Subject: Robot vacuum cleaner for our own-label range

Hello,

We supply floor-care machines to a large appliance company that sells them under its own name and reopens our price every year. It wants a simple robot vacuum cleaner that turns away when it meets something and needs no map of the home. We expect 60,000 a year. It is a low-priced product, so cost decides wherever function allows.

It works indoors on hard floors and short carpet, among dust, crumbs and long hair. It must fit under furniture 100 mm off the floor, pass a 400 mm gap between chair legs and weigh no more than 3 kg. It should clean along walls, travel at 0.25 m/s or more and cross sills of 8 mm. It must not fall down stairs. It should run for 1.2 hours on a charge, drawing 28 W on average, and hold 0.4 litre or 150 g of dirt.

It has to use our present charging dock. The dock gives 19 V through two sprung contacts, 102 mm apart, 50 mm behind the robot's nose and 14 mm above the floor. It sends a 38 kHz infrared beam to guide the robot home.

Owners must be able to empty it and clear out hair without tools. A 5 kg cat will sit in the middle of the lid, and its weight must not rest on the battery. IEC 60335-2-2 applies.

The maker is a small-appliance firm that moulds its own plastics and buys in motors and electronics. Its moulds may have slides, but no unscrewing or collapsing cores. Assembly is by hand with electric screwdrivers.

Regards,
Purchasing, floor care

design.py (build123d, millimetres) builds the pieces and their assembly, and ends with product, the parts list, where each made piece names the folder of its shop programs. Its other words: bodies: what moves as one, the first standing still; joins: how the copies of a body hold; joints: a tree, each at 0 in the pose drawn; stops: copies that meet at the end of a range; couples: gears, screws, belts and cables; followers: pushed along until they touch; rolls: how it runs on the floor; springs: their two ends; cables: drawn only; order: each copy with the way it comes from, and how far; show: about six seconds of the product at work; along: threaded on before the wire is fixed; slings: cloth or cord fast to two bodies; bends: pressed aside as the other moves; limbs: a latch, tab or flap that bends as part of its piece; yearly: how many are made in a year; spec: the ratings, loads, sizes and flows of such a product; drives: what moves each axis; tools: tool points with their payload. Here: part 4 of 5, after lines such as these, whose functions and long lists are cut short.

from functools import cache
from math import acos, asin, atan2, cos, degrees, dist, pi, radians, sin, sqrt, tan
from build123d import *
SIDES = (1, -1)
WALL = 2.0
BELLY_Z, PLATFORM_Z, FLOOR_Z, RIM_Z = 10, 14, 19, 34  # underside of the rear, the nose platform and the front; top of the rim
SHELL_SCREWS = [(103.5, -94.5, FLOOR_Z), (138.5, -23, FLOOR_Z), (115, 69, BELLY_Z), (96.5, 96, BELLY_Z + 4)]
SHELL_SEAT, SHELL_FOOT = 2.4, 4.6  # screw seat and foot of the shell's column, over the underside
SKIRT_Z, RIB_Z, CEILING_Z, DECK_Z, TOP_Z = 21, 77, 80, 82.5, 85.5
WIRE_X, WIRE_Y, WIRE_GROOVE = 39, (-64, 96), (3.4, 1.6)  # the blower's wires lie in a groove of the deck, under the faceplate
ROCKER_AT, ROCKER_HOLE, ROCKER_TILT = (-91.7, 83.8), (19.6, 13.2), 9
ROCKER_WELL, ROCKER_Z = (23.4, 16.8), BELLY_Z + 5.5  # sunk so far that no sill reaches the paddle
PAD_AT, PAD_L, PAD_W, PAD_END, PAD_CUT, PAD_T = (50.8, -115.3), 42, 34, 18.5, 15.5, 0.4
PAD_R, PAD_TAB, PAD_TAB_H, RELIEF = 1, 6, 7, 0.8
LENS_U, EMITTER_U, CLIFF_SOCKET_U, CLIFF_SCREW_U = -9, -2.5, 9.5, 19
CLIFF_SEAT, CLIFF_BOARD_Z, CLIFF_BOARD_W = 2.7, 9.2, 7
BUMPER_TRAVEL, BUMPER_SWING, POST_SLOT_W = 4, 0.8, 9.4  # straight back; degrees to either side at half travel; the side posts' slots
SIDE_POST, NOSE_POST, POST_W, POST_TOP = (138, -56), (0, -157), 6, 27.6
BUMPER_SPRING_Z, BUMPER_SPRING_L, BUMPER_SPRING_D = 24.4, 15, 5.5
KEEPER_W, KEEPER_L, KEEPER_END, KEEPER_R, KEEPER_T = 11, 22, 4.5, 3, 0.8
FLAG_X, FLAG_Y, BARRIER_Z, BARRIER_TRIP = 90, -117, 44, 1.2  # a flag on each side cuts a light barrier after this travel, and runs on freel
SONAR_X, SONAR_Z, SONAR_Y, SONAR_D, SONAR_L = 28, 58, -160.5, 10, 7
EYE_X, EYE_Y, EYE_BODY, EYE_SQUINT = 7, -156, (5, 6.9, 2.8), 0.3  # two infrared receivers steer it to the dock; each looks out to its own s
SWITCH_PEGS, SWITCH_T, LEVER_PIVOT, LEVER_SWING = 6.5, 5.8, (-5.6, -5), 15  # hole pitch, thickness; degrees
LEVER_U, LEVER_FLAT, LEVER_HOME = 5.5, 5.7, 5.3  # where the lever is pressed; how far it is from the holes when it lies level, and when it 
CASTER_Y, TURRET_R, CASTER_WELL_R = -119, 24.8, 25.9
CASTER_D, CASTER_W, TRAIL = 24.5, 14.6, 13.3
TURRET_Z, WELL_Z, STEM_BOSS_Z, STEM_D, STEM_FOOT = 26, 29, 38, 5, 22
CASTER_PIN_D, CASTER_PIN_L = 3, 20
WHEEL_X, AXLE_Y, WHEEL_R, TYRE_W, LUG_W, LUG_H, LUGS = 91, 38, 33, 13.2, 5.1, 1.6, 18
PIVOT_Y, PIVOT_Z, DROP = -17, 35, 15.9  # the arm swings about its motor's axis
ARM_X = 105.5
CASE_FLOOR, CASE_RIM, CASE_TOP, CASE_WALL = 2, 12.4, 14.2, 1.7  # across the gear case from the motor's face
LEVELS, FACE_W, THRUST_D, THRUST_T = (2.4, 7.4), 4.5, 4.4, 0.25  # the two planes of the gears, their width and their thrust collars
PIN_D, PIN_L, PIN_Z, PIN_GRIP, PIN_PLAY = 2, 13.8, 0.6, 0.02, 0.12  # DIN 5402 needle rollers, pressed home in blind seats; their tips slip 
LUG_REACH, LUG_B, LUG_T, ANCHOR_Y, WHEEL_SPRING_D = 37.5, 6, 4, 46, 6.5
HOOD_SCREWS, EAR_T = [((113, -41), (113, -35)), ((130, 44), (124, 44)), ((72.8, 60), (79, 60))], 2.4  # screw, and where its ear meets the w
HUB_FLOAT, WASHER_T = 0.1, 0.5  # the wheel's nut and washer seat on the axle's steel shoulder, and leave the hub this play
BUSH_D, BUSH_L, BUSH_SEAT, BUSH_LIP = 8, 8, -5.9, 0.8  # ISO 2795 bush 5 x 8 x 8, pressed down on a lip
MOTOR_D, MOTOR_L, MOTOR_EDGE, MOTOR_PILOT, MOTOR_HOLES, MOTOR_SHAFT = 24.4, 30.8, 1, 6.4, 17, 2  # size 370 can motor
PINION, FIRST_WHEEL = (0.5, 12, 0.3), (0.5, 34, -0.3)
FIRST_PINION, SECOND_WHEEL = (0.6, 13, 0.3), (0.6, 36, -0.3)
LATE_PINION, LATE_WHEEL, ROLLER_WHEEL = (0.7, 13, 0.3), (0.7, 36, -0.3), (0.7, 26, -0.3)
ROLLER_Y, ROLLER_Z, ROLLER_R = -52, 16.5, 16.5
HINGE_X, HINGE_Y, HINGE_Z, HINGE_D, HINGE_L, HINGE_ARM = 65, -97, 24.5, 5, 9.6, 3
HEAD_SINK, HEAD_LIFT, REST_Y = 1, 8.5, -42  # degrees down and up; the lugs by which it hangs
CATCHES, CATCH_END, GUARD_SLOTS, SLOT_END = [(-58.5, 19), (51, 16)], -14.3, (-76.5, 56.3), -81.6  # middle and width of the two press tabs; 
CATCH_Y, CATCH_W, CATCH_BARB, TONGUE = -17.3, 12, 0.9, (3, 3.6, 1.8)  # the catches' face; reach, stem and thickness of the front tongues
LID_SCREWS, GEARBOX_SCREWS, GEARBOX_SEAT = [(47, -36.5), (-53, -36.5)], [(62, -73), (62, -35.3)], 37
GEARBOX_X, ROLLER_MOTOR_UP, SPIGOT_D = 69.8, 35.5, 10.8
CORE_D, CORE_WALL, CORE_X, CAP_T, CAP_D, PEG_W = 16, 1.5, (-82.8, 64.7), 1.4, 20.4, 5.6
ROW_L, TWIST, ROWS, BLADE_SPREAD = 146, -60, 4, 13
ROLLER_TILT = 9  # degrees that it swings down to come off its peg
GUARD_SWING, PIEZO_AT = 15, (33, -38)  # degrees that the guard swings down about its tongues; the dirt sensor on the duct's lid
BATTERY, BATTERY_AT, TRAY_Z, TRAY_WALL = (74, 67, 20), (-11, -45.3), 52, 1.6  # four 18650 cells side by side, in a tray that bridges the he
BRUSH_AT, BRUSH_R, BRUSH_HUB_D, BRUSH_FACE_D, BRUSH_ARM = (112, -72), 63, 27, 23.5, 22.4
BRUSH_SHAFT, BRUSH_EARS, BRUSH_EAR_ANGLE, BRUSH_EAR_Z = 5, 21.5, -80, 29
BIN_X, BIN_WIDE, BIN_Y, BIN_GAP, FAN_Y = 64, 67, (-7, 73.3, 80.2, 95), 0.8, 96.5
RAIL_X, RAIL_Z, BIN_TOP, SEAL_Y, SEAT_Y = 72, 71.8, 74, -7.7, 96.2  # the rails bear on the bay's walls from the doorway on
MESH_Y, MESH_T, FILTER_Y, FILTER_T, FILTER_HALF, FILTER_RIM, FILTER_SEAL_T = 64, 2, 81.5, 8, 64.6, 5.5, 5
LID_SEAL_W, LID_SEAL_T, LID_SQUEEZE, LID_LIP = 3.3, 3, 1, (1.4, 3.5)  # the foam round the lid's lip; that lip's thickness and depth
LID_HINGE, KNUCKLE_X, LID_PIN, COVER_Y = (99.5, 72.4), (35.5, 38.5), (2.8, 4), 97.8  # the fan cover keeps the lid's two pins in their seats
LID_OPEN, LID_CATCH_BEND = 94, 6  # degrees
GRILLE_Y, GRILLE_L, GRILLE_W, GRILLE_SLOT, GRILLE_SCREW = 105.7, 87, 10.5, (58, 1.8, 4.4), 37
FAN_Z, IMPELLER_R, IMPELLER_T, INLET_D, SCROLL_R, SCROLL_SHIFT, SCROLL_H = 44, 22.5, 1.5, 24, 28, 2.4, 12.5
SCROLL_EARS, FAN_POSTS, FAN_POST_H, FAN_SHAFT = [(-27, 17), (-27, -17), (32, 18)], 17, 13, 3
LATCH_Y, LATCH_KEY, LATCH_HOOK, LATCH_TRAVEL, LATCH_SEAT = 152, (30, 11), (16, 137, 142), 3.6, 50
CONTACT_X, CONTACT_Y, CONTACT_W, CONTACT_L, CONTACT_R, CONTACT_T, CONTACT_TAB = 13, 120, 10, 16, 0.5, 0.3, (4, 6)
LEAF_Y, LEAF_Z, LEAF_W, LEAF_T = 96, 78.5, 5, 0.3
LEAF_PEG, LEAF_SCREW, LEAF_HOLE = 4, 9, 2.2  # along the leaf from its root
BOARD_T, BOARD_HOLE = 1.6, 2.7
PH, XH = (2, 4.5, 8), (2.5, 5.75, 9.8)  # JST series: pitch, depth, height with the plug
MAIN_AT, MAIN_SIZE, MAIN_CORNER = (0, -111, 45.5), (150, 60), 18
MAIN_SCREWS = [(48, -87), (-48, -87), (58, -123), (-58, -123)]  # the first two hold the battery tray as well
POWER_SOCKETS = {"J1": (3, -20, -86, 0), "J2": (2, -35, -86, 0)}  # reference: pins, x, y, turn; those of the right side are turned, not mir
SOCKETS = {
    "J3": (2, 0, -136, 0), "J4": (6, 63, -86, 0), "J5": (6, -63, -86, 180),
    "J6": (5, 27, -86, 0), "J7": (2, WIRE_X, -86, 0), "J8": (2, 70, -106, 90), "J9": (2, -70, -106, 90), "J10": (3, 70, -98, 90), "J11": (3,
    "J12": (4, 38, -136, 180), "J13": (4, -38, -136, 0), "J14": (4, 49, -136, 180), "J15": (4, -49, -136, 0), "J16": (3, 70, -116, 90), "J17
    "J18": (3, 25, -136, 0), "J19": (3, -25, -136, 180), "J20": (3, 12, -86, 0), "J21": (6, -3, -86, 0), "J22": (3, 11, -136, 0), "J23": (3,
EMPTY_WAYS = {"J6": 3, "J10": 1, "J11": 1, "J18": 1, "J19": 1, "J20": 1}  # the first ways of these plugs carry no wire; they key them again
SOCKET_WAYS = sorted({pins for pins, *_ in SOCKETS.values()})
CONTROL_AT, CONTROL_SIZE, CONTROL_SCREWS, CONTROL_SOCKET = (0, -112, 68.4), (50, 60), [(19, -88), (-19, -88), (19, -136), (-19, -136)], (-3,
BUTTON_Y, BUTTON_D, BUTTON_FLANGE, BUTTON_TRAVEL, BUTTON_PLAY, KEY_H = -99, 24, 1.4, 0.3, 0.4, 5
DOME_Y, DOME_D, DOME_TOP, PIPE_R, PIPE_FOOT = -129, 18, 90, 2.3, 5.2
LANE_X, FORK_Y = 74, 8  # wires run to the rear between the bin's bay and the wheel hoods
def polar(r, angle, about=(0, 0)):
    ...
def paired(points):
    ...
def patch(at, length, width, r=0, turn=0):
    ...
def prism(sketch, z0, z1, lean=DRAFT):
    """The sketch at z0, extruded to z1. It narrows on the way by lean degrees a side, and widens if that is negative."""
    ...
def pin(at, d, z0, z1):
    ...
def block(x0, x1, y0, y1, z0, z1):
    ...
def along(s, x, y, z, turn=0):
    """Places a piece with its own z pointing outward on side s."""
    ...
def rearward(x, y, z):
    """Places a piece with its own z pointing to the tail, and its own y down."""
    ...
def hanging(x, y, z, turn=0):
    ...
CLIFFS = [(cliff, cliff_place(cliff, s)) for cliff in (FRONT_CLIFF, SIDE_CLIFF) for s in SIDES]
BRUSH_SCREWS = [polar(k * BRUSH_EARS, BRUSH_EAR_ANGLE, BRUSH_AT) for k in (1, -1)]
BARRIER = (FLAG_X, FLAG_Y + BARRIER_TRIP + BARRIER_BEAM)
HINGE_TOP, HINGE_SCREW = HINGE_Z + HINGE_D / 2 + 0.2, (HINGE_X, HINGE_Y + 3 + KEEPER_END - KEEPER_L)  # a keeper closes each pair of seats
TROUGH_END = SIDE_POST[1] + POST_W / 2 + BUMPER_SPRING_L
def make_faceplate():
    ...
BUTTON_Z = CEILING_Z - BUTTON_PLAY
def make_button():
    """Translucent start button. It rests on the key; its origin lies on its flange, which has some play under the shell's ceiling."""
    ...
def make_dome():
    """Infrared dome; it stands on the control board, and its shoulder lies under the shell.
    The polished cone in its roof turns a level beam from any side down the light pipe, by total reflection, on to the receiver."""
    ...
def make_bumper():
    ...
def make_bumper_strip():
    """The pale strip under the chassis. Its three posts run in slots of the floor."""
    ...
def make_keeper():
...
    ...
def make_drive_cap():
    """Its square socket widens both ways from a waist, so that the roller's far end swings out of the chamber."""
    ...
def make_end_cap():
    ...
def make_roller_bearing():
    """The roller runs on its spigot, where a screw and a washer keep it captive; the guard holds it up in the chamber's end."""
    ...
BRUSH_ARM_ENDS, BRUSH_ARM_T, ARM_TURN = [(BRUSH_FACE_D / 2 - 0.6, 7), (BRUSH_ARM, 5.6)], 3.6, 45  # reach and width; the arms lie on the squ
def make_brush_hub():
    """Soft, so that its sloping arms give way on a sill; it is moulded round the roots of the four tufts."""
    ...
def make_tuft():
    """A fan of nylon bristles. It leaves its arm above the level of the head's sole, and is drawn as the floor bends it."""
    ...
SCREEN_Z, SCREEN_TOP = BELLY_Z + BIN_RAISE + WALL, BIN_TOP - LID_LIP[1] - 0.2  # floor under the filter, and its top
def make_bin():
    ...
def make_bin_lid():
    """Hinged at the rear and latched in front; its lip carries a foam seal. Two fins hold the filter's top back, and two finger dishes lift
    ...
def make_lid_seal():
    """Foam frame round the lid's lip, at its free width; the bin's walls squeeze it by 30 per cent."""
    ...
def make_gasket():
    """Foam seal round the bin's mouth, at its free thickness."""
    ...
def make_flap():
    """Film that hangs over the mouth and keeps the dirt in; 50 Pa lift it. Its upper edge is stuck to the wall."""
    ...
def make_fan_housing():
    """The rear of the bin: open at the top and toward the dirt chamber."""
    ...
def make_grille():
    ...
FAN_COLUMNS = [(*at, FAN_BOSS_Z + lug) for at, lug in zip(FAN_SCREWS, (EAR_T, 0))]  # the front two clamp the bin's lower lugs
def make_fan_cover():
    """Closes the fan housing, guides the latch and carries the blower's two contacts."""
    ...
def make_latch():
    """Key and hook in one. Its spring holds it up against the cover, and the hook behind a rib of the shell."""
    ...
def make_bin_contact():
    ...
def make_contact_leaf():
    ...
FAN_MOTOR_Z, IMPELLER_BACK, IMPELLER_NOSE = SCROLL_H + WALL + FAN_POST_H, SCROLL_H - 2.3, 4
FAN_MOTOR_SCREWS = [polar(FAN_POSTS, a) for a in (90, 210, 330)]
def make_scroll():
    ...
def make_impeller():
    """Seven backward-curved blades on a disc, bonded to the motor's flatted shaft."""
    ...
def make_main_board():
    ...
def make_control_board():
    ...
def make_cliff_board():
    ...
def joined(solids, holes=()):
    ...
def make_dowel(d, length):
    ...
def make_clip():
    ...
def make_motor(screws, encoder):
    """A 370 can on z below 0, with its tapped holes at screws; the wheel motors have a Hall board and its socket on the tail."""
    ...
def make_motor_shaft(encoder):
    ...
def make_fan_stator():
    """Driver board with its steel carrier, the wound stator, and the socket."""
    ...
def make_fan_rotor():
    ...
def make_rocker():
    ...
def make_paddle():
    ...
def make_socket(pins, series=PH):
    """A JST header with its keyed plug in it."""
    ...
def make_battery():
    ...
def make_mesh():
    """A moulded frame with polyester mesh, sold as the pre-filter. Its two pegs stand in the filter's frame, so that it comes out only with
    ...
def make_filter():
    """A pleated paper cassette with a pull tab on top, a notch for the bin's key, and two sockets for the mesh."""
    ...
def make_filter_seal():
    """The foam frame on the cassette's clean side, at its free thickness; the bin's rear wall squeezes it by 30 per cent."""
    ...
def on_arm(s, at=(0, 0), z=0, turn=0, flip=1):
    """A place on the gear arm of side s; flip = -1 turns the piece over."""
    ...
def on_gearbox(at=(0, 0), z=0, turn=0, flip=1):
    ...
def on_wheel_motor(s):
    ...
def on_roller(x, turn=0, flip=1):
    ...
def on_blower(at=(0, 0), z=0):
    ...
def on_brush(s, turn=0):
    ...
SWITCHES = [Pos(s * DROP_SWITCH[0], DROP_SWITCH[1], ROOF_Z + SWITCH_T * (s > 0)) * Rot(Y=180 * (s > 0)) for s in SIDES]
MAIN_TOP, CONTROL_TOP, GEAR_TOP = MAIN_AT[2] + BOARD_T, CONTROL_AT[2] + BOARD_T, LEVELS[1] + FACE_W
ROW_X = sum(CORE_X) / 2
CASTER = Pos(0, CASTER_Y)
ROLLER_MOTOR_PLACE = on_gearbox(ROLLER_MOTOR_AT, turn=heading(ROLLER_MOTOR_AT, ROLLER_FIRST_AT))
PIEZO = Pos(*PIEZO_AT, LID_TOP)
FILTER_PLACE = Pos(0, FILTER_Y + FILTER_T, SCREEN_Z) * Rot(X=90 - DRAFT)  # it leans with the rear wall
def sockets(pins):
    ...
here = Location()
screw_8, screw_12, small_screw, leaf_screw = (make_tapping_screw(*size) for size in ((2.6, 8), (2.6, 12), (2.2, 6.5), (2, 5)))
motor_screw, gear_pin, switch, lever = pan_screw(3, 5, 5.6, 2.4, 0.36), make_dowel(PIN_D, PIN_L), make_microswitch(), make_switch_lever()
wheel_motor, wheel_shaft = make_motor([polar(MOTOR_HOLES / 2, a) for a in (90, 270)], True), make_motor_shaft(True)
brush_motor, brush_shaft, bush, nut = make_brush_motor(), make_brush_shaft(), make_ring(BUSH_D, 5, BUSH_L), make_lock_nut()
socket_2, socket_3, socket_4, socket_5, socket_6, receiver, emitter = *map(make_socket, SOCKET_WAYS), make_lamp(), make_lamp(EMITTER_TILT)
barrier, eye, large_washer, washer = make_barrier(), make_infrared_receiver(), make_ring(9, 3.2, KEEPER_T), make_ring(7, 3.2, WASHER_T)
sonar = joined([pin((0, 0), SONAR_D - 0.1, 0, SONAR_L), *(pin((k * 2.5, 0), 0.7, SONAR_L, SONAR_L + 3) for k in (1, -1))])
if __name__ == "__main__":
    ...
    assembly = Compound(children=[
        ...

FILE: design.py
        here * make_faceplate(),  # Faceplate-1
        *[hanging(x, y, z + SHELL_SEAT, 45) * screw_12 for x, y, z in paired(SHELL_SCREWS)],  # Shell screw
        *[Pos(s * PAD_AT[0], PAD_AT[1], PLATFORM_Z - 0.1) * Rot(Z=90 - 90 * s) * make_charging_pad() for s in SIDES],  # Charging pad
        Pos(*ROCKER_AT, ROCKER_Z) * make_rocker(),  # Rocker switch-1
        Pos(*ROCKER_AT, ROCKER_Z) * Rot(Y=-ROCKER_TILT) * make_paddle(),  # Rocker paddle-1
        *[place * make_front_window() for _, place in CLIFFS[:2]],  # Front window
        *[place * make_side_window() for _, place in CLIFFS[2:]],  # Side window
        *[place * make_cliff_holder() for _, place in CLIFFS],  # Cliff holder
        *[place * Pos(Z=CLIFF_BOARD_Z) * make_cliff_board() for _, place in CLIFFS],  # Cliff board
        *[place * hanging(LENS_U, 0, CLIFF_BOARD_Z) * receiver for _, place in CLIFFS],  # Cliff receiver
        *[place * hanging(EMITTER_U, 0, CLIFF_BOARD_Z) * emitter for _, place in CLIFFS],  # Cliff emitter
        *[place * Pos(CLIFF_SOCKET_U, 0, CLIFF_BOARD_Z + BOARD_T) * socket_3 for _, place in CLIFFS],  # Cliff socket
        *[place * Pos(CLIFF_SCREW_U, 0, CLIFF_BOARD_Z + BOARD_T) * small_screw for _, place in CLIFFS],  # Cliff screw

        here * make_bumper(),  # Bumper-1
        here * make_bumper_strip(),  # Bumper strip-1
        *[rearward(s * SONAR_X, SONAR_Y, SONAR_Z) * sonar for s in SIDES],  # Sonar
        *[Pos(s * EYE_X, EYE_Y, SONAR_Z) * Plane.XZ.location * eye for s in SIDES],  # Infrared receiver
        *[rearward(x, y + POST_W / 2, BUMPER_SPRING_Z) * make_bumper_spring() for x, y in paired([SIDE_POST])],  # Bumper spring
        *[Pos(*at, POST_TOP) * make_keeper() for at in paired([SIDE_POST])],  # Keeper
        Pos(*NOSE_POST, POST_TOP) * large_washer,  # Nose washer-1
        *[Pos(*at, POST_TOP + KEEPER_T) * screw_8 for at in (*paired([SIDE_POST]), NOSE_POST)],  # Bumper screw
        *[Pos(*at, BARRIER_Z) * barrier for at in paired([BARRIER])],  # Light barrier

        CASTER * make_caster_top(),  # Caster top-1
        CASTER * make_caster_dome(),  # Caster dome-1
        CASTER * make_caster_stem(),  # Caster stem-1
        along(1, 0, CASTER_Y + TRAIL, CASTER_D / 2) * make_caster_roller(),  # Caster roller-1
        along(1, -CASTER_PIN_L / 2, CASTER_Y + TRAIL, CASTER_D / 2) * make_dowel(CASTER_PIN_D, CASTER_PIN_L),  # Caster pin-1
        CASTER * Pos(Z=STEM_GROOVE[1] + 0.02) * make_clip(),  # Caster clip-1

        on_arm(1) * make_gear_case(),  # Left gear case-1
        on_arm(-1) * make_right_gear_case(),  # Right gear case-1
        on_arm(1) * make_gear_cover(),  # Left gear cover-1
        on_arm(-1) * make_right_gear_cover(),  # Right gear cover-1
        *[on_arm(s, at, CASE_TOP) * small_screw for s in SIDES for at in ARM_EARS],  # Cover screw
        *[on_wheel_motor(s) * wheel_motor for s in SIDES],  # Wheel motor
        *[on_arm(s, turn=PINION_TURN) * wheel_shaft for s in SIDES],  # Wheel motor shaft
        *[on_arm(s, at, CASE_FLOOR) * motor_screw for s in SIDES for at in ARM_MOTOR_SCREWS],  # Motor screw
        *[on_arm(s, at, PIN_Z) * gear_pin for s in SIDES for at in ARM_PINS],  # Gear pin
        *[on_arm(s, z=LEVELS[0], turn=PINION_TURN) * make_pinion() for s in SIDES],  # Pinion
        *[on_arm(s, FIRST_AT, LEVELS[0], FIRST_TURN) * make_first_gear() for s in SIDES],  # First gear
        *[on_arm(s, SECOND_AT, GEAR_TOP, SECOND_TURN, -1) * make_second_gear() for s in SIDES],  # Second gear
        *[on_arm(s, THIRD_AT, LEVELS[0], THIRD_TURN) * make_third_gear() for s in SIDES],  # Third gear
        *[on_arm(s, AXLE_AT, LEVELS[1]) * make_output_gear() for s in SIDES],  # Output gear
        *[on_arm(s, AXLE_AT) * make_axle() for s in SIDES],  # Axle
        *[on_arm(s, AXLE_AT, BUSH_SEAT) * bush for s in SIDES],  # Bush
        *[along(s, WHEEL_X, AXLE_Y, WHEEL_R) * make_wheel_hub() for s in SIDES],  # Wheel hub
        *[along(s, WHEEL_X, AXLE_Y, WHEEL_R) * make_tyre() for s in SIDES],  # Tyre
        *[on_arm(s, AXLE_AT, AXLE_Z["nut"], flip=-1) * washer for s in SIDES],  # Wheel washer
        *[on_arm(s, AXLE_AT, AXLE_Z["nut"] - WASHER_T, flip=-1) * nut for s in SIDES],  # Wheel nut
        here * make_wheel_hood(),  # Left wheel hood-1
        Rot(Z=180) * make_right_wheel_hood(),  # Right wheel hood-1
        *[Pos(s * x, y, PIVOT_Z + EAR_T) * screw_8 for s in SIDES for (x, y), _ in HOOD_SCREWS],  # Hood screw
        *[rearward(s * (ARM_X + LUG_T / 2), PIVOT_Y + LUG_B / 2, PIVOT_Z + LUG_REACH) * make_wheel_spring() for s in SIDES],  # Wheel spring
        *[place * switch for place in SWITCHES],  # Microswitch
        *[place * Pos(*LEVER_PIVOT) * Rot(Z=-LEVER_SWING) * lever for place in SWITCHES],  # Switch lever

        here * make_roller_housing(),  # Roller housing-1
        *[Pos(*at, HINGE_TOP) * make_keeper() for at in paired([HINGE_SCREW])],  # Keeper
        *[Pos(*at, HINGE_TOP + KEEPER_T) * screw_8 for at in paired([HINGE_SCREW])],  # Hinge screw
        here * make_duct_boot(),  # Duct boot-1
        here * make_duct_lid(),  # Duct lid-1
        *[Pos(*at, LID_TOP) * screw_8 for at in LID_SCREWS],  # Lid screw
        PIEZO * joined([pin((0, 0), 12, 0, 0.3), pin((0, 0), 8, 0.3, 0.6)]),  # Dirt sensor-1
        on_gearbox() * make_motor_plate(),  # Motor plate-1
        on_gearbox() * make_roller_gear_case(),  # Roller gear case-1
        *[on_gearbox(at, TIE_Z + WALL) * small_screw for at in GEARBOX_TIES],  # Case screw
        *[Pos(*at, GEARBOX_SEAT + EAR_T + 0.02) * screw_8 for at in GEARBOX_SCREWS],  # Gearbox screw
        ROLLER_MOTOR_PLACE * make_motor([polar(MOTOR_HOLES / 2, a) for a in (90, 270)], False),  # Roller motor-1
        on_gearbox(ROLLER_MOTOR_AT, turn=ROLLER_PINION_TURN) * make_motor_shaft(False),  # Roller motor shaft-1
        *[on_gearbox(at, CASE_FLOOR) * motor_screw for at in ROLLER_MOTOR_SCREWS],  # Motor screw
        *[on_gearbox(at, PIN_Z) * gear_pin for at in ROLLER_PINS],  # Gear pin
        on_gearbox(ROLLER_MOTOR_AT, LEVELS[0], ROLLER_PINION_TURN) * make_pinion(),  # Pinion-3
        on_gearbox(ROLLER_FIRST_AT, LEVELS[0], ROLLER_FIRST_TURN) * make_first_gear(),  # First gear-3
        on_gearbox(ROLLER_SECOND_AT, GEAR_TOP, ROLLER_SECOND_TURN, -1) * make_second_gear(),  # Second gear-3
        on_gearbox(z=LEVELS[0]) * make_roller_gear(),  # Roller gear-1
        on_roller(CORE_X[0]) * make_roller_core(),  # Roller core-1
        on_roller(CORE_X[1]) * make_drive_cap(),  # Drive cap-1
        on_roller(CORE_X[0], flip=-1) * make_end_cap(),  # End cap-1
        on_roller(ROW_X) * make_blade_jacket(),  # Blade jacket-1
        *[on_roller(ROW_X, 360 * (k + 0.5) / ROWS) * make_bristle_strip() for k in range(ROWS)],  # Bristle strip
        on_roller(BEARING_X) * make_roller_bearing(),  # Roller bearing-1
        on_roller(BEARING_X + SPIGOT_END) * large_washer,  # Bearing washer-1
        on_roller(BEARING_X + SPIGOT_END + KEEPER_T) * screw_8,  # Bearing screw-1
        here * make_guard(),  # Guard-1
        here * make_squeegee(),  # Squeegee-1

        *[on_brush(s, s * BRUSH_EAR_ANGLE) * brush_motor for s in SIDES],  # Brush motor
        *[on_brush(s, -ARM_TURN) * brush_shaft for s in SIDES],  # Brush motor shaft
        *[Pos(s * x, y, BRUSH_EAR_Z + WALL) * screw_8 for s in SIDES for x, y in BRUSH_SCREWS],  # Brush screw
        *[on_brush(s, -ARM_TURN) * make_brush_hub() for s in SIDES],  # Brush hub
        *[on_brush(s, turn) * make_tuft() for s in SIDES for turn in range(0, 360, 90)],  # Tuft

        here * make_bin(),  # Bin-1
        here * make_bin_lid(),  # Bin lid-1
        Pos(Z=BIN_TOP - LID_SEAL_T) * make_lid_seal(),  # Lid seal-1
        Pos(Y=SEAL_Y) * Plane.XZ.location * make_gasket(),  # Gasket-1
        here * make_flap(),  # Flap-1
        Pos(0, MESH_Y + MESH_T, SCREEN_Z) * Plane.XZ.location * make_mesh(),  # Mesh-1
        FILTER_PLACE * make_filter(),  # Filter-1
        FILTER_PLACE * make_filter_seal(),  # Filter seal-1
        on_blower() * make_scroll(),  # Scroll-1
        *[on_blower((x, -z), SCROLL_H + WALL) * screw_8 for x, z in SCROLL_EARS],  # Scroll screw
        on_blower() * make_fan_stator(),  # Blower stator-1
        on_blower() * make_fan_rotor(),  # Blower rotor-1
        *[on_blower(at, FAN_MOTOR_Z + 1.6) * small_screw for at in FAN_MOTOR_SCREWS],  # Blower screw
        on_blower() * make_impeller(),  # Impeller-1
        here * make_fan_housing(),  # Fan housing-1
        here * make_grille(),  # Grille-1
        *[Pos(s * GRILLE_SCREW, GRILLE_Y, BELLY_Z + 10) * screw_8 for s in SIDES],  # Grille screw
        here * make_fan_cover(),  # Fan cover-1
        *[Pos(x, y, z + WALL) * screw_12 for x, y, z in paired(FAN_COLUMNS)],  # Fan screw
        here * make_latch(),  # Latch-1
        Pos(0, LATCH_Y, LATCH_SEAT) * make_latch_spring(),  # Latch spring-1
        *[hanging(s * CONTACT_X, CONTACT_Y, BIN_TOP + WALL) * make_bin_contact() for s in SIDES],  # Bin contact
        *[hanging(s * CONTACT_X, LEAF_Y, LEAF_Z, 90) * make_contact_leaf() for s in SIDES],  # Contact leaf
        *[hanging(s * CONTACT_X, LEAF_Y + LEAF_SCREW, LEAF_Z - LEAF_T) * leaf_screw for s in SIDES],  # Leaf screw

        here * make_battery_tray(),  # Battery tray-1
        *[Pos(*at, MAIN_TOP + EAR_T) * screw_12 for at in MAIN_SCREWS[:2]],  # Tray screw
        Pos(*BATTERY_AT, TRAY_FLOOR) * make_battery(),  # Battery-1
        Pos(*BATTERY_AT, TRAY_FLOOR + BATTERY[2]) * joined([prism(patch((0, 0), 30, 20), 0, 8, 0)]),  # Battery pad-1
        Pos(*MAIN_AT) * make_main_board(),  # Main board-1
        *[Pos(*at, MAIN_TOP) * screw_8 for at in MAIN_SCREWS[2:]],  # Board screw
        Pos(*POWER_SOCKETS["J1"][1:3], MAIN_TOP) * make_socket(3, XH),  # Battery socket-1
        Pos(*POWER_SOCKETS["J2"][1:3], MAIN_TOP) * make_socket(2, XH),  # Rocker socket-1
        *[place * socket_2 for place in sockets(2)],  # Socket 2
        *[place * socket_3 for place in sockets(3)],  # Socket 3
        *[place * socket_4 for place in sockets(4)],  # Socket 4
        *[place * socket_5 for place in sockets(5)],  # Socket 5
        *[place * socket_6 for place in sockets(6)],  # Socket 6
        Pos(*CONTROL_AT) * make_control_board(),  # Control board-1
        *[hanging(*at, CONTROL_AT[2]) * screw_8 for at in CONTROL_SCREWS],  # Control screw
        hanging(*CONTROL_SOCKET, CONTROL_AT[2]) * socket_6,  # Control socket-1
        Pos(0, BUTTON_Y, CONTROL_TOP) * joined([block(-3, 3, -3, 3, 0, 3.5)], [pin((0, 0), 3.6, 1.7 - BUTTON_TRAVEL, 4)]),  # Key switch-1
        Pos(0, BUTTON_Y, CONTROL_TOP) * joined([pin((0, 0), 3.5, 1.7, KEY_H)]),  # Key stem-1
        Pos(0, BUTTON_Y, BUTTON_Z) * make_button(),  # Button-1
        Pos(0, DOME_Y, CONTROL_TOP) * eye,  # Infrared receiver-3
        Pos(0, DOME_Y, CONTROL_TOP) * make_dome(),  # Infrared dome-1
    ])


# ---------------------------------------------------------------- the product

X, Y, UP, DOWN, FRONT = (1, 0, 0), (0, 1, 0), (0, 0, 1), (0, 0, -1), (0, -1, 0)
GREY, BLACK, PALE, IVORY = "#494a53 plastic", "#17171a plastic", "#b9bbbd plastic", "#e9e4d4 plastic"
HANDS = {1: "left", -1: "right"}


def made(material, finish, **more):
    return dict(material=material, finish=finish, **more)


def bought(name, finish, material, grams, **more):
    return dict(bought=name, finish=finish, material=material, grams=grams, **more)


def copies(name, first, last=None):
    return [f"{name}-{k}" for k in range(first, (last or first) + 1)]


def share(name, s, count=1):
    """The copies of a piece that belong to side s, count to a side."""
    return copies(name, 1 + count * (s < 0), count * (1 + (s < 0)))


def one(name, s):
    return share(name, s)[0]


def handed(name, s):
    return f"{HANDS[s].title()} {name}-1"


def put(names, way=None, travel=110):
    return {"put": [names] if isinstance(names, str) else names, **({"from": way, "travel": travel} if way else {})}


def hinge(name, on, at, axis, **more):
    return {"name": name, "type": "hinge", "on": on, "moves": more.pop("moves", name), "at": at, "axis": axis, **more}


def slide(name, on, at, axis, travel, **more):
    return {"name": name, "type": "slide", "on": on, "moves": name, "at": at, "axis": axis, "range": [0, travel], **more}


def gear_mesh(follows, drive, small, large, between):
    return {"follows": follows, "drive": drive, "ratio": -large[1] / small[1], "between": between}


def point_on(place, *at):
    return tuple((place * Pos(*at)).position)


def arm_point(s, at, z=0):
    return s * (ARM_X + z), PIVOT_Y + at[0], PIVOT_Z + at[1]


def gearbox_point(at):
    return GEARBOX_X, ROLLER_Y + at[0], ROLLER_Z + at[1]


MOTOR_THREADS = [{"male": False, "d": 3, "pitch": 0.5, "from": (0, k * MOTOR_HOLES / 2, 0), "to": (0, k * MOTOR_HOLES / 2, -3.5)} for k in (1, -1)]
WHEEL_MOTOR, ROLLER_MOTOR = "DC motor RK-370 12 V 6000 rpm 3 W with Hall encoder", "DC motor RK-370 14.4 V 13000 rpm 8 W"
BRUSH_MOTOR, FAN_MOTOR = "DC gear motor 12 V 1 W, 50:1, 150 rpm", "brushless blower motor with driver board 14.4 V 15 W"
MICROSWITCH, KEY, ROCKER = "lever microswitch D2F-FL 30 V 0.5 A", "tactile switch 6 x 6 x 5, 12 V 50 mA", "snap-in rocker switch 24 V 6 A, cut-out 19.6 x 13.2"
FILTER = "pleated paper filter cassette with foam seal"

pieces = {
    "Chassis": made("ABS", GREY), "Top shell": made("PC-ABS", BLACK), "Faceplate": made("ABS", "#2b2c31 plastic"), "Button": made("PC", PALE),
    "Infrared dome": made("PC", "#1c0d10 plastic"),
    "Bumper": made("ABS", BLACK), "Bumper strip": made("ABS", PALE), "Keeper": made("galvanised steel DX51D", "zinc steel"),
    "Bumper spring": made("stainless steel 304", "stainless steel"),
    "Charging pad": made("brass C260", "nickel"), "Front window": made("PC", "#85858a plastic"), "Side window": made("PC", "#85858a plastic"),
    "Cliff holder": made("ABS", BLACK),
    "Caster top": made("ABS", BLACK), "Caster dome": made("ABS", "#3c4043 plastic"), "Caster roller": made("acetal (POM)", "#50555a plastic"),
    "Caster stem": made("cold-heading steel C10C", "zinc steel"),
    **{f"{hand} gear {part}": made("PA6-GF30", "#4a5256 plastic") for hand in ("Left", "Right") for part in ("case", "cover")},
    "Left wheel hood": made("ABS", BLACK), "Right wheel hood": made("ABS", BLACK), "Wheel spring": made("stainless steel 304", "stainless steel"),
    "Pinion": made("PA6", IVORY), "First gear": made("acetal (POM)", IVORY), "Second gear": made("PA6", IVORY), "Third gear": made("acetal (POM)", IVORY),
    "Output gear": made("PA6-GF30", IVORY),
    "Axle": made("cold-heading steel C10C", "zinc steel", threads=[{"male": True, "d": 3, "pitch": 0.5, "from": (0, 0, AXLE_Z["nut"]), "to": (0, 0, AXLE_Z["tip"])}]),
    "Wheel hub": made("ABS", BLACK), "Tyre": made("TPE", "#38383a rubber"),
    "Roller housing": made("ABS", "#222226 plastic"), "Duct lid": made("ABS", BLACK), "Motor plate": made("PA6-GF30", BLACK), "Roller gear case": made("PA6-GF30", GREY),
    "Roller gear": made("acetal (POM)", IVORY), "Duct boot": made("TPE", "black rubber"), "Battery tray": made("ABS", BLACK),
    "Roller core": made("ABS", BLACK), "Blade jacket": made("TPU", "#f2f2f2 plastic"), "Drive cap": made("ABS", BLACK), "End cap": made("PA6", BLACK),
    "Roller bearing": made("acetal (POM)", BLACK),
    "Guard": made("ABS", GREY), "Squeegee": made("rubber EPDM", "black rubber"), "Brush hub": made("TPU", "#8f9697 plastic"),
    "Bin": made("ABS", "#929292 plastic"), "Bin lid": made("ABS", "#929292 plastic"), "Gasket": made("foam", "black foam"), "Lid seal": made("foam", "black foam"),
    "Flap": made("PET", "clear", flexible=True),
    "Fan housing": made("ABS", "#5f676b plastic"), "Fan cover": made("ABS", "#5f676b plastic"), "Grille": made("ABS", "chrome"), "Scroll": made("ABS", "#6d7078 plastic"),
    "Impeller": made("PA6-GF30", BLACK),
    "Latch": made("acetal (POM)", PALE), "Latch spring": made("stainless steel 304", "stainless steel"), "Bin contact": made("brass C260", "nickel"),
    "Contact leaf": made("phosphor bronze", "nickel", flexible=True),
    "Main board": made("FR4", "green"), "Control board": made("FR4", "green"), "Cliff board": made("FR4", "green"),

    **{f"{use} screw": {"bought": "TAPPING 2.6x8"} for use in ("Bumper", "Hood", "Hinge", "Lid", "Gearbox", "Bearing", "Brush", "Scroll", "Grille",
                                                               "Board", "Control")},
    **{f"{use} screw": {"bought": "TAPPING 2.6x12"} for use in ("Shell", "Fan", "Tray")},
    **{f"{use} screw": {"bought": "TAPPING 2.2x6.5"} for use in ("Cliff", "Cover", "Case", "Blower")},
    "Leaf screw": {"bought": "TAPPING 2x5"}, "Wheel nut": {"bought": "ISO10511 M3", "finish": "blackened steel"}, "Caster clip": {"bought": "DIN6799 4"},
    "Motor screw": {"bought": "ISO7045 M3x5"},  # with a locking patch on the thread
    "Gear pin": bought(f"hardened needle roller DIN 5402 {PIN_D} x {PIN_L}", "steel", "bearing steel 100Cr6", 0.34),
    "Caster pin": {"bought": f"ISO2338 {CASTER_PIN_D}x{CASTER_PIN_L}"},
    **{f"{use} washer": bought("large washer ISO 7093 M3", "zinc steel", "steel", 0.4) for use in ("Nose", "Bearing")},
    "Wheel washer": {"bought": "ISO7089 M3", "finish": "blackened steel"},
    "Bush": bought("sintered bronze bush ISO 2795 5 x 8 x 8", "bronze", "sintered bronze", 1.7),
    "Wheel motor": bought(WHEEL_MOTOR, "zinc steel", "steel", 58, threads=MOTOR_THREADS), "Wheel motor shaft": bought(WHEEL_MOTOR, "steel", "steel", 3),
    "Roller motor": bought(ROLLER_MOTOR, "zinc steel", "steel", 54, threads=MOTOR_THREADS), "Roller motor shaft": bought(ROLLER_MOTOR, "steel", "steel", 1),
    "Brush motor": bought(BRUSH_MOTOR, "#9a9da0 plastic", "steel", 43), "Brush motor shaft": bought(BRUSH_MOTOR, IVORY, "acetal (POM)", 2),
    "Blower stator": bought(FAN_MOTOR, "#1d6b3c plastic", "FR4", 32), "Blower rotor": bought(FAN_MOTOR, "zinc steel", "steel", 20),
    "Microswitch": bought(MICROSWITCH, BLACK, "PBT-GF30", 0.6), "Switch lever": bought(MICROSWITCH, "stainless steel", "stainless spring steel 301", 0.1),
    "Light barrier": bought("slotted photo-interrupter 5 mm with socket, 3.3 V", BLACK, "PC", 0.8),
    "Infrared receiver": bought("infrared receiver TSOP38238, 38 kHz 3.3 V", "#050507 plastic", "epoxy", 0.3),
    "Key switch": bought(KEY, BLACK, "PA6", 0.2), "Key stem": bought(KEY, BLACK, "PA6", 0.05),
    "Rocker switch": bought(ROCKER, "#5c5c5f plastic", "PA6", 3.5), "Rocker paddle": bought(ROCKER, "#2a2a2c plastic", "PA6", 0.8),
    "Battery": bought("lithium-ion battery pack 4 x 18650 side by side, 14.8 V 2500 mAh, with protection board, fuse and thermistor", "#2463c4 plastic", "PVC", 200),
    "Battery pad": bought("self-adhesive foam pad 30 x 20 x 8", "black foam", "foam", 0.4),
    "Sonar": bought("ultrasonic transducer 10 mm 40 kHz", "aluminium", "aluminium", 0.7), "Dirt sensor": bought("piezo disc 12 mm", "brass", "brass", 0.3),
    "Cliff receiver": bought("infrared phototransistor 3 mm", "#050507 plastic", "epoxy", 0.15),
    "Cliff emitter": bought("infrared LED 3 mm 1.2 V 20 mA", "clear", "epoxy", 0.15),
    **{name: bought(f"JST PH connector, {pins}-pin header with plug, 2 A", IVORY, "PA6", 0.15 * pins)
       for name, pins in (*((f"Socket {pins}", pins) for pins in SOCKET_WAYS), ("Cliff socket", 3), ("Control socket", 6))},
    **{name: bought(f"JST XH connector, {pins}-pin header with plug, 3 A", IVORY, "PA6", 0.25 * pins) for name, pins in (("Battery socket", 3), ("Rocker socket", 2))},
    "Tuft": bought("nylon bristle tuft 46 mm", BLACK, "PA6", 0.4, flexible=True), "Bristle strip": bought("nylon strip brush 146 mm", "#1d3557 plastic", "PA6", 2.5),
    "Mesh": bought("polyester mesh pre-filter in frame", "#d5d5d5 plastic", "PP", 8), "Filter": bought(FILTER, "white paper", "paper", 16),
    "Filter seal": bought(FILTER, "black foam", "foam", 0.5),
}
for name, piece in pieces.items():
    if "bought" not in piece:
        piece["folder"] = name.lower().replace(" ", "_")

bodies = {
    "frame": ["Chassis-1"],
    "bumper": ["Bumper-1", "Bumper strip-1", *copies("Sonar", 1, 2), *copies("Infrared receiver", 1, 2), *copies("Keeper", 1, 2), "Nose washer-1",
               *copies("Bumper screw", 1, 3)],
    "caster": ["Caster top-1", "Caster dome-1", "Caster stem-1", "Caster pin-1", "Caster clip-1"],
    "caster roller": ["Caster roller-1"],
    "head": ["Roller housing-1", "Duct lid-1", "Dirt sensor-1", "Motor plate-1", "Roller gear case-1", "Roller motor-1", "Guard-1", "Squeegee-1", "Roller bearing-1",
             "Bearing washer-1", "Bearing screw-1", *copies("Lid screw", 1, 2), *copies("Case screw", 1, 3), *copies("Gearbox screw", 1, 2),
             *copies("Motor screw", 5, 6), *copies("Gear pin", 7, 8)],
    # The roller's gear is a piece apart, whose square peg takes the roller round with it
    "roller": ["Roller core-1", "Roller gear-1", "Drive cap-1", "End cap-1", "Blade jacket-1", *copies("Bristle strip", 1, ROWS)],
    "roller second gear": ["Second gear-3"], "roller first gear": ["First gear-3"], "roller rotor": ["Pinion-3", "Roller motor shaft-1"],
    "bin": ["Bin-1", "Gasket-1", "Flap-1", "Mesh-1", "Filter-1", "Filter seal-1", "Scroll-1", "Blower stator-1", "Fan housing-1", "Grille-1", "Fan cover-1",
            "Latch spring-1",
            *copies("Scroll screw", 1, 3), *copies("Blower screw", 1, 3), *copies("Grille screw", 1, 2), *copies("Fan screw", 1, 4), *copies("Bin contact", 1, 2)],
    "bin lid": ["Bin lid-1", "Lid seal-1"], "latch": ["Latch-1"], "blower": ["Blower rotor-1", "Impeller-1"], "rocker": ["Rocker paddle-1"],
    "button": ["Button-1", "Key stem-1"],  # the button only rests on the key's stem, which doesn't follow it up through its play
}
joints = [
    hinge("caster swivel", "frame", (0, CASTER_Y, WELL_Z), UP, moves="caster"),
    hinge("caster roller", "caster", (0, CASTER_Y + TRAIL, CASTER_D / 2), X),
    # The floor carries the head and moves it; when the robot is lifted, it sinks on to its two lugs.
    hinge("head", "frame", (0, HINGE_Y, HINGE_Z), X, range=[-HEAD_SINK, HEAD_LIFT], holds_by="load", lifted=True),
    hinge("roller", "head", gearbox_point((0, 0)), X),
    *(hinge(f"roller {name}", "head", gearbox_point(at), X)
      for name, at in (("second gear", ROLLER_SECOND_AT), ("first gear", ROLLER_FIRST_AT), ("rotor", ROLLER_MOTOR_AT))),
    hinge("rocker", "frame", (*ROCKER_AT, ROCKER_Z), Y, range=[0, 2 * ROCKER_TILT], holds_by=["Rocker paddle-1", "Rocker switch-1"]),
    # A knock on one side swings the bumper about its nose post while that post slides back, and so that side's flag alone cuts its light barrier.
    slide("bumper", "frame", (*NOSE_POST, POST_TOP), Y, BUMPER_TRAVEL, type="turn-slide", about=UP,
          range={"slide": [0, BUMPER_TRAVEL], "turn": [-BUMPER_SWING, BUMPER_SWING]},
          after={"bumper.slide": BUMPER_TRAVEL / 2}),
    slide("button", "frame", (0, BUTTON_Y, BUTTON_Z), DOWN, BUTTON_TRAVEL, range=[-BUTTON_PLAY, BUTTON_TRAVEL], holds_by=["Key stem-1", "Key switch-1"]),
    slide("bin", "frame", (0, BIN_Y[3], RAIL_Z), Y, 175, comes_out=True, after={"latch": LATCH_TRAVEL}, holds_by=["Latch-1", "Top shell-1"]),
    slide("latch", "bin", (0, LATCH_Y, BIN_TOP), DOWN, LATCH_TRAVEL),
    hinge("bin lid", "bin", (0, *LID_HINGE), (-1, 0, 0), range=[0, LID_OPEN], after={"latch": LATCH_TRAVEL, "bin": 175, "lid catch": LID_CATCH_BEND},
          holds_by=["Bin lid-1", "Bin-1"]),
    hinge("blower", "bin", (0, SEAT_Y, FAN_Z), Y),
]
couples = [
    gear_mesh("roller second gear", "roller", LATE_PINION, ROLLER_WHEEL, ["Second gear-3", "Roller gear-1"]),
    gear_mesh("roller first gear", "roller second gear", FIRST_PINION, SECOND_WHEEL, ["First gear-3", "Second gear-3"]),
    gear_mesh("roller rotor", "roller first gear", PINION, FIRST_WHEEL, ["Pinion-3", "First gear-3"]),
]
stops = [
    {"joint": "bumper.slide", "at": 0, "between": ["Bumper strip-1", "Chassis-1"]},
    {"joint": "bumper.slide", "at": BUMPER_TRAVEL, "between": ["Bumper strip-1", "Chassis-1"]},
    {"joint": "button", "at": -BUTTON_PLAY, "between": ["Button-1", "Top shell-1"]}, {"joint": "button", "at": BUTTON_TRAVEL, "between": ["Key stem-1", "Key switch-1"]},
    {"joint": "latch", "at": 0, "between": ["Latch-1", "Fan cover-1"]}, {"joint": "latch", "at": LATCH_TRAVEL, "between": ["Latch-1", "Fan housing-1"]},
    {"joint": "bin", "at": 0, "between": ["Bin-1", "Chassis-1"]},
    {"joint": "bin lid", "at": 0, "between": ["Bin lid-1", "Bin-1"]}, {"joint": "bin lid", "at": LID_OPEN, "between": ["Bin lid-1", "Fan cover-1"]},
    {"joint": "head", "at": -HEAD_SINK, "between": ["Roller housing-1", "Chassis-1"]}, {"joint": "head", "at": HEAD_LIFT, "between": ["Duct lid-1", "Battery tray-1"]},
]
springs = [{"copy": "Latch spring-1", "from": ["bin", (0, LATCH_Y, LATCH_SEAT)], "to": ["latch", (0, LATCH_Y, BIN_TOP - WALL)]}]
joins = [
    ["Faceplate-1", "Top shell-1", "snap"], ["Rocker switch-1", "Chassis-1", "snap"], ["Guard-1", "Roller housing-1", "snap"],
    ["Bumper strip-1", "Bumper-1", "glue"], ["Caster dome-1", "Caster top-1", "snap"],
    ["Squeegee-1", "Guard-1", "glue"], ["Caster stem-1", "Caster top-1", "press"], ["Caster clip-1", "Caster stem-1", "snap"],
    ["Pinion-3", "Roller motor shaft-1", "press"], ["Impeller-1", "Blower rotor-1", "glue"],
    ["Blade jacket-1", "Roller core-1", "overmould"], ["Drive cap-1", "Roller core-1", "glue"], ["End cap-1", "Roller core-1", "glue"],
    *([name, "Motor plate-1", "press"] for name in copies("Gear pin", 7, 8)),
    ["Gasket-1", "Bin-1", "glue"], ["Lid seal-1", "Bin lid-1", "glue"], ["Flap-1", "Bin-1", "glue"], ["Dirt sensor-1", "Duct lid-1", "glue"],
    ["Battery pad-1", "Battery-1", "glue"],
    ["Mesh-1", "Bin-1", "rests"], ["Filter-1", "Bin-1", "rests"],  # the filter's foam presses it against its guides, and it holds the mesh by the pegs
    *([f"Cliff {part}-{k}", f"Cliff board-{k}", "solder"] for k in range(1, 5) for part in ("receiver", "emitter", "socket")),
    ["Control socket-1", "Control board-1", "solder"], ["Key switch-1", "Control board-1", "solder"], ["Infrared receiver-3", "Control board-1", "solder"],
]
MAIN_SOCKETS = ["Battery socket-1", "Rocker socket-1"] + [name for pins in SOCKET_WAYS for name in copies(f"Socket {pins}", 1, len(sockets(pins)))]
joins += [[name, "Main board-1", "solder"] for name in MAIN_SOCKETS]
bends, followers = [], []
LEVER_TRAVEL = LEVER_SWING + degrees(asin((LEVER_FLAT - LEVER_HOME) / (LEVER_U - LEVER_PIVOT[0])))
for place, (s, hand) in zip(SWITCHES, HANDS.items()):
    name = f"{hand} drop lever"
    bodies[name] = [one("Switch lever", s)]
    joints.append(hinge(name, "frame", point_on(place, *LEVER_PIVOT, SWITCH_T / 2), tuple(Plane(place).z_dir), range=[0, LEVER_TRAVEL]))
    followers.append({"joint": name, "between": [*bodies[name], handed("gear case", s)], "toward": -1})
drives = [
    {"joint": "roller", "by": ["Roller motor-1", "Roller motor shaft-1"], "rated": 0.07, "peak": 0.24, "speed": 4900},
    {"joint": "blower", "by": ["Blower stator-1", "Blower rotor-1"], "rated": 0.007, "peak": 0.015, "speed": 84000},
]
arm_orders = []
for s, hand in HANDS.items():
    arm, wheel, out, inward = f"{hand} arm", f"{hand} wheel", (s, 0, 0), (-s, 0, 0)
    case, cover, hood = handed("gear case", s), handed("gear cover", s), handed("wheel hood", s)
    train = [(wheel, "Output gear", LATE_WHEEL, None, AXLE_AT), (f"{hand} third gear", "Third gear", LATE_WHEEL, LATE_PINION, THIRD_AT),
             (f"{hand} second gear", "Second gear", SECOND_WHEEL, LATE_PINION, SECOND_AT),
             (f"{hand} first gear", "First gear", FIRST_WHEEL, FIRST_PINION, FIRST_AT), (f"{hand} rotor", "Pinion", None, PINION, (0, 0))]
    bodies[arm] = [case, cover, one("Wheel motor", s), one("Bush", s), *share("Cover screw", s, 4), *share("Motor screw", s, 2), *share("Gear pin", s, 3)]
    bodies.update({body: [one(piece, s)] for body, piece, *_ in train})
    bodies[wheel] += [one(name, s) for name in ("Axle", "Wheel hub", "Tyre", "Wheel washer", "Wheel nut")]
    bodies[f"{hand} rotor"].append(one("Wheel motor shaft", s))
    bodies[f"{hand} brush"] = [one("Brush hub", s), one("Brush motor shaft", s), *share("Tuft", s, 4)]
    joints += [hinge(f"{hand} suspension", "frame", arm_point(s, (0, 0)), (-1, 0, 0), moves=arm, range=[0, DROP], lifted=True),
               *(hinge(body, arm, arm_point(s, at), X) for body, *_, at in train), hinge(f"{hand} brush", "frame", (s * BRUSH_AT[0], BRUSH_AT[1], FLOOR_Z), (0, 0, -s))]
    couples += [gear_mesh(b[0], a[0], b[3], a[2], [one(b[1], s), one(a[1], s)]) for a, b in zip(train, train[1:])]
    stops += [{"joint": f"{hand} suspension", "at": 0, "between": [cover, hood]}, {"joint": f"{hand} suspension", "at": DROP, "between": [case, hood]}]
    springs += [{"copy": one("Wheel spring", s), "from": [arm, arm_point(s, (LUG_B / 2, LUG_REACH), LUG_T / 2)],
                 "to": ["frame", arm_point(s, (ANCHOR_Y - PIVOT_Y, LUG_REACH), LUG_T / 2)]},
                {"copy": one("Bumper spring", s), "from": ["bumper", (s * SIDE_POST[0], TROUGH_END - BUMPER_SPRING_L, BUMPER_SPRING_Z)],
                 "to": ["frame", (s * SIDE_POST[0], TROUGH_END, BUMPER_SPRING_Z)]}]
    joins += [[one("Pinion", s), one("Wheel motor shaft", s), "press"], [one("Bush", s), case, "press"], *([name, case, "press"] for name in share("Gear pin", s, 3)),
              [one("Tyre", s), one("Wheel hub", s), "overmould"], [one("Brush hub", s), one("Brush motor shaft", s), "snap"],
              *([one("Brush hub", s), name, "overmould"] for name in share("Tuft", s, 4)),
              [one("Sonar", s), "Bumper-1", "glue"], [one("Infrared receiver", s), "Bumper-1", "glue"], [one("Charging pad", s), "Chassis-1", "glue"],
              [one("Bin contact", s), "Fan cover-1", "glue"]]
    # The leaves ride on the bin as it slides, and the tips of the tufts flick the squeegee and the roller.
    bends += [*([one("Contact leaf", s), other] for other in (one("Bin contact", s), "Fan cover-1", "Bin lid-1")),
              *([tuft, "Squeegee-1"] for tuft in share("Tuft", s, 4))]
    drives += [{"joint": wheel, "by": [one("Wheel motor", s), one("Wheel motor shaft", s)], "rated": 0.22, "peak": 0.5, "speed": 510},
               {"joint": f"{hand} brush", "by": [one("Brush motor", s), one("Brush motor shaft", s)], "rated": 0.03, "peak": 0.1, "speed": 900}]
    arm_orders += [
        # The tyre is injected over the wheel's hub, and the brush's hub over its tufts, which lie in the mould
        {"group": f"{hand} wheel", "steps": [put(one("Wheel hub", s)), {"put": [one("Tyre", s)], "in_place": "poured"}]},
        {"group": arm, "steps": [
            put(case), put(one("Bush", s), out, 30), put(share("Gear pin", s, 3), out, 30), put([one("Wheel motor", s), one("Wheel motor shaft", s)], inward, 30),
            put(share("Motor screw", s, 2), out, 30), put(one("Pinion", s), out, 30),
            put([one("First gear", s), one("Third gear", s)], out, 30), put(one("Second gear", s), out, 30),
            put(one("Axle", s), out, 50), put(one("Output gear", s), out, 30),
            put(cover, out, 30), put(share("Cover screw", s, 4), out, 30), put(f"@{hand} wheel", inward, 60), put(one("Wheel washer", s), inward, 40),
            put(one("Wheel nut", s), inward, 40)]},
        {"group": f"{hand} brush", "steps": [put(share("Tuft", s, 4)), {"put": [one("Brush hub", s)], "in_place": "poured"}]}]
bends += [[tuft, f"Bristle strip-{k}"] for tuft in share("Tuft", -1, 4) for k in (1, 3)]

order = [
    # sub-assemblies
    *arm_orders,
    {"group": "caster", "steps": [put("Caster top-1"), put("Caster stem-1", DOWN, 40),
                                  {"group": "caster roller", "steps": [put("Caster roller-1"), put("Caster pin-1", X, 30)]},
                                  put("@caster roller", DOWN, 40), put("Caster dome-1", DOWN, 40)]},
    *({"group": f"cliff {k}", "steps": [put(f"Cliff board-{k}"), put([f"Cliff receiver-{k}", f"Cliff emitter-{k}"], DOWN, 15), put(f"Cliff socket-{k}", UP, 15)]}
      for k in range(1, 5)),
    {"group": "roller end", "steps": [put("End cap-1"), put("Roller bearing-1", (-1, 0, 0), 20), put("Bearing washer-1", X, 20), put("Bearing screw-1", X, 20)]},
    {"group": "roller", "steps": [
        put("Roller core-1"), {"put": ["Blade jacket-1"], "in_place": "poured"}, put("Drive cap-1", X, 20),
        *({**put(name, (-1, 0, 0), CORE_L + 5), "lead": 360 * ROW_L / TWIST, "at": (0, ROLLER_Y, ROLLER_Z)} for name in copies("Bristle strip", 1, ROWS)),
        put("@roller end", (-1, 0, 0), 20)]},
    {"group": "roller drive", "steps": [
        put("Motor plate-1"), put(copies("Gear pin", 7, 8), X, 30), put(["Roller motor-1", "Roller motor shaft-1"], (-1, 0, 0), 30),
        put(copies("Motor screw", 5, 6), X, 30), put("Pinion-3", X, 30),
        put(["First gear-3", "Roller gear-1"], X, 40), put("Second gear-3", X, 30), put("Roller gear case-1", X, 30), put(copies("Case screw", 1, 3), X, 30)]},
    {"group": "head", "steps": [put("Roller housing-1"), put("Duct boot-1", UP, 40), put("Duct lid-1", UP, 40), put(copies("Lid screw", 1, 2), UP, 40),
                                put("Dirt sensor-1", UP, 40), put("@roller drive", X, 50), put(copies("Gearbox screw", 1, 2), UP, 50)]},
    {"group": "guard", "steps": [put("Guard-1"), put("Squeegee-1", DOWN, 15)]},
    {"group": "bumper", "steps": [put("Bumper-1"), put("Bumper strip-1", (0, 1, 0.3), 170), put([*copies("Sonar", 1, 2), *copies("Infrared receiver", 1, 2)], Y, 170)]},
    {"group": "main board", "steps": [put("Main board-1"), put(MAIN_SOCKETS, UP, 15)]},
    {"group": "control board", "steps": [put("Control board-1"), put("Control socket-1", DOWN, 15), put(["Key switch-1", "Key stem-1"], UP, 15),
                                         put("Infrared receiver-3", UP, 15)]},
    {"group": "shell", "steps": [put("Top shell-1"), put(["Button-1", "Infrared dome-1"], DOWN), put("@control board", DOWN), put(copies("Control screw", 1, 4), DOWN),
                                 put(copies("Contact leaf", 1, 2), DOWN), put(copies("Leaf screw", 1, 2), DOWN)]},
    {"group": "blower", "steps": [put("Scroll-1"), put(["Blower stator-1", "Blower rotor-1"], Y, 40), put(copies("Blower screw", 1, 3), Y, 30),
                                  put("Impeller-1", FRONT, 30)]},
    {"group": "fan housing", "steps": [put("Fan housing-1"), put("Grille-1", DOWN, 20), put(copies("Grille screw", 1, 2), UP, 70), put("Latch spring-1", UP, 40),
                                       put("Latch-1", UP, 40)]},
    {"group": "fan cover", "steps": [put("Fan cover-1"), put(copies("Bin contact", 1, 2), UP, 15)]},
    {"group": "bin lid", "steps": [put("Bin lid-1"), put("Lid seal-1", DOWN, 20)]},
    {"group": "filter", "steps": [put(["Filter-1", "Filter seal-1"]), put("Mesh-1", FRONT, 15)]},
    {"group": "bin", "steps": [
        put("Bin-1"), put("Gasket-1", FRONT, 15), {"put": ["Flap-1"], "path": [(0, 5, 0), (0, 0, 60)]}, put("@blower", Y, 40), put(copies("Scroll screw", 1, 3), Y, 40),
        put("@fan housing", Y, 60), put("@filter", UP, 70), put("@bin lid", UP, 20), put("@fan cover", UP, 70), put(copies("Fan screw", 1, 4), UP, 70)]},

    # final assembly
    put("Chassis-1"), put(copies("Charging pad", 1, 2), DOWN, 30), put(["Rocker switch-1", "Rocker paddle-1"], DOWN, 30), put("@caster", DOWN, 50),
    {"put": ["Caster clip-1"], "path": [(-8, 0, 0), (0, 0, 60)]},
    put([*copies("Front window", 1, 2), *copies("Side window", 1, 2)], UP), put(copies("Cliff holder", 1, 4), UP), *(put(f"@cliff {k}", UP) for k in range(1, 5)),
    put(copies("Cliff screw", 1, 4), UP),
    *(put([one("Brush motor", s), one("Brush motor shaft", s)], UP) for s in SIDES), put(copies("Brush screw", 1, 4), UP),
    put("@head", UP), put(copies("Keeper", 3, 4), UP), put(copies("Hinge screw", 1, 2), UP),
    *(step for s, hand in HANDS.items() for step in (put(f"@{hand} arm", UP), put(handed("wheel hood", s), UP))), put(copies("Hood screw", 1, 6), UP),
    {"put": ["@bumper"], "path": [(0, 0, -9), (0, -170, 0)]}, put(copies("Bumper spring", 1, 2), UP), put(copies("Keeper", 1, 2), UP),
    {"put": ["Nose washer-1"], "path": [(0, 0, 12), (0, 10, 0), (0, 0, 60)]}, put(copies("Bumper screw", 1, 3), UP),
    put(copies("Light barrier", 1, 2), UP), *(put([one("Microswitch", s), one("Switch lever", s)], UP) for s in SIDES), put(copies("Wheel spring", 1, 2), UP),
    put("@main board", UP), put(copies("Board screw", 1, 2), UP), put("Battery tray-1", UP), put(copies("Tray screw", 1, 2), UP), put("Battery-1", UP),
    put("Battery pad-1", UP), put("@bin", Y, 180),
    put("@shell", UP), put(copies("Shell screw", 1, 8), DOWN, 40), put("Faceplate-1", UP, 30),
    # The owner takes these out again without a tool: the roller goes on its peg at a slant, and its far end is swung up;
    # the guard is hooked in at the front, and swung up until its catches click.
    {"put": ["@roller"], "turn": {"at": (CORE_X[1] - CAP_WAIST / 2, ROLLER_Y, ROLLER_Z), "axis": Y, "angle": -ROLLER_TILT},
     "path": [(-6, 0, -6 * tan(radians(ROLLER_TILT))), (0, 0, -40)]},
    {"put": ["@guard"], "turn": {"at": (0, SLOT_END, sum(HEAD_DECK) / 2), "axis": X, "angle": -GUARD_SWING},
     "path": [(0, TONGUE[0] + 0.3, -0.3), (0, 0, -40)]},
    *(put(f"@{hand} brush", DOWN, 30) for hand in HANDS.values()),
]

# ---------------------------------------------------------------- wiring
# Rails: VBAT, 14.8 V, from the pack (J1) through the 3 A fuse F1 and the rocker (J2), the stop switch that cuts every drive. It carries 2 A in use;
#   the controller reads the shunt of every drive, and throttles them before their sum passes the plugs' 3 A;
#   +5V, 0.5 A, from VBAT by a step-down converter; +3V3, 0.2 A, from +5V; DOCK, 19 V and 0.6 A, from the pads (J3) to the pack through a MAX1873T charger,
#   which the dock feeds: it holds 16.8 V and its current by itself, and wakes a pack that has cut off.
# Wheel motors: a DRV8870 bridge each, which limits them to 0.6 A; J4 and J5, pinned alike, carry the motor and its Hall encoder.
# Roller motor (J6): a DRV8870 bridge that limits it to 1.8 A, and a 0.75 A resettable fuse that takes a jammed motor off in seconds.
# Blower, 1.1 A (J7, through the leaves and the bin's contacts), side brushes, 0.3 A (J8, J9): a low-side MOSFET each, with diode and shunt.
# Inputs: drop switches J10, J11; side cliffs J12, J13; front cliffs J14, J15; the bumper's light barriers J16, J17; sonars J18, J19; dirt sensor J20;
#   key, lamps and the dome's infrared receiver J21; the bumper's infrared receivers J22, J23, whose ways 1, 2, 3 go to the receiver's pins 3, 1, 2.
#   Every other lead joins pin 1 to pin 1.
# The number of ways keys the plugs: two for supply and load, three for sensors (3.3 V or empty, signal, return), four for the cliff sensors, whose supply is
#   switched and whose last way is empty, and five for the roller's bridge.

RED, DARK, WHITE = "red plastic", "black plastic", "white plastic"
PAIR, TRIPLE, THIN, THICK = (RED, DARK), (RED, WHITE, DARK), 1.2, 1.6  # wires of 26 and 22 AWG


def wire(d, finish, corners, first="frame", last="frame"):
    """A wire along straight runs, bent at each corner to a radius of 3.4 diameters. On the head its last bend moves with its end."""
    corners = [Vector(c) for c in corners]
    ways = [(b - a).normalized() for a, b in zip(corners, corners[1:])]
    points = [(corners[0], ways[0])]
    for corner, before, after in zip(corners[1:], ways, ways[1:]):
        back = 3.4 * d * tan(radians(before.get_angle(after) / 2))
        points += [(corner - before * back, before), (corner + after * back, after)]
    points.append((corners[-1], ways[-1]))
    fixed = len(points) - (3 if last == "head" else 1)
    return {"d": d, "finish": finish, "through": [[last if k >= fixed else first, tuple(at), tuple(way)] for k, (at, way) in enumerate(points)]}


def plug(ref):
    """The tops of a plug's contacts, from the first that has a wire on."""
    (pins, x, y, turn), (pitch, _, high) = (SOCKETS[ref], PH) if ref in SOCKETS else (POWER_SOCKETS[ref], XH)
    return [(*polar(pitch * (k - (pins - 1) / 2), turn, (x, y)), MAIN_TOP + high) for k in range(EMPTY_WAYS.get(ref, 0), pins)]


def middle(points):
    return tuple(sum(c) / len(points) for c in zip(*points))


def at_height(point, z):
    return point[0], point[1], z


def lead(d, finish, start, height, via, end, way, reach, last="frame"):
    """Rises from a plug to height, runs through via, and comes to its terminal straight from reach away along way."""
    return wire(d, finish, [start, at_height(start, height), *via, Vector(end) + Vector(way) * reach, end], last=last)


cables = []
for start, finish in zip(plug("J1"), TRIPLE):  # the pack: plus, thermistor, minus
    end = (start[0], BATTERY_AT[1] - BATTERY[1] / 2, TRAY_FLOOR + BATTERY[2] / 2)
    cables.append(wire(THICK, finish, [start, at_height(start, end[2]), end]))
for k, finish in enumerate(PAIR):
    m, side = 2 * k - 1, SIDES[1 - k]
    # rocker switch
    start, rocker, z = plug("J2")[k], (ROCKER_AT[0] + 3.5 * m, ROCKER_AT[1], ROCKER_Z + 17), 64 + m
    cables.append(lead(THICK, RED, start, z, [(m - 52, start[1], z), (m - LANE_X, -52, 56), (m - LANE_X, 82, 57 - 3 * m)], rocker, UP, 15 - 3 * m))
    # charging pads
    start, tab = plug("J3")[k], (side * (PAD_AT[0] - PAD_L / 2 + PAD_T / 2), PAD_AT[1], PLATFORM_Z + PAD_TAB_H - 0.1)
    cables.append(lead(THIN, finish, start, 60, [(start[0], -146, 60), (start[0], -146, 39)], tab, UP, 18))
    # roller motor and dirt sensor; their wires hang free beside the tray, and give as the head floats
    terminal, z = point_on(ROLLER_MOTOR_PLACE, -8 * m, 0, -MOTOR_L - 3.5), 61.5 + 0.7 * m
    cables.append(lead(THIN, finish, plug("J6")[k], z, [(31, -75, z)], terminal, (-1, 0, 0), terminal[0] - 31, "head"))
    start, piezo, z = plug("J20")[k], point_on(PIEZO, -3.6, -3.5 * k, 0.6 - 0.3 * k), 64.3 - 0.7 * m
    cables.append(lead(THIN, finish, start, z, [(piezo[0], start[1], z)], piezo, UP, z - piezo[2], "head"))
    # blower: a loop that lets the shell lift, then the deck's groove to the leaf; plus and minus keep their side from the leaf through the bin's contact
    start, x, deck = plug("J7")[k], WIRE_X + 0.7 * m, DECK_Z - WIRE_GROOVE[1] + THIN / 2 + 0.05
    leaf, y = (side * CONTACT_X, LEAF_Y + 0.85, LEAF_Z + THIN / 2), WIRE_Y[1] + 0.85 * m
    across_deck = [(x, y, deck), *([(8, y, deck), (2, leaf[1], deck)] if side < 0 else []), (leaf[0] + 9, leaf[1], deck)]
    cables.append(lead(THIN, finish, start, 60.5, [(x, -112, 60.5), (x, -112, 74), (x, -72, 74), (x, WIRE_Y[0] + 6.5, deck), *across_deck], leaf, X, 4))
    tab = (side * (CONTACT_X + CONTACT_W / 2 - CONTACT_T / 2), CONTACT_Y, BIN_TOP + WALL - CONTACT_TAB[1])
    socket = point_on(on_blower((2 * side, -10.5), FAN_MOTOR_Z + 7), 0, 0, 0)
    cables.append(wire(THIN, finish, [tab, at_height(tab, 65), (side * 9, 140, 65), (socket[0], 140, socket[2]), socket], "bin", "bin"))
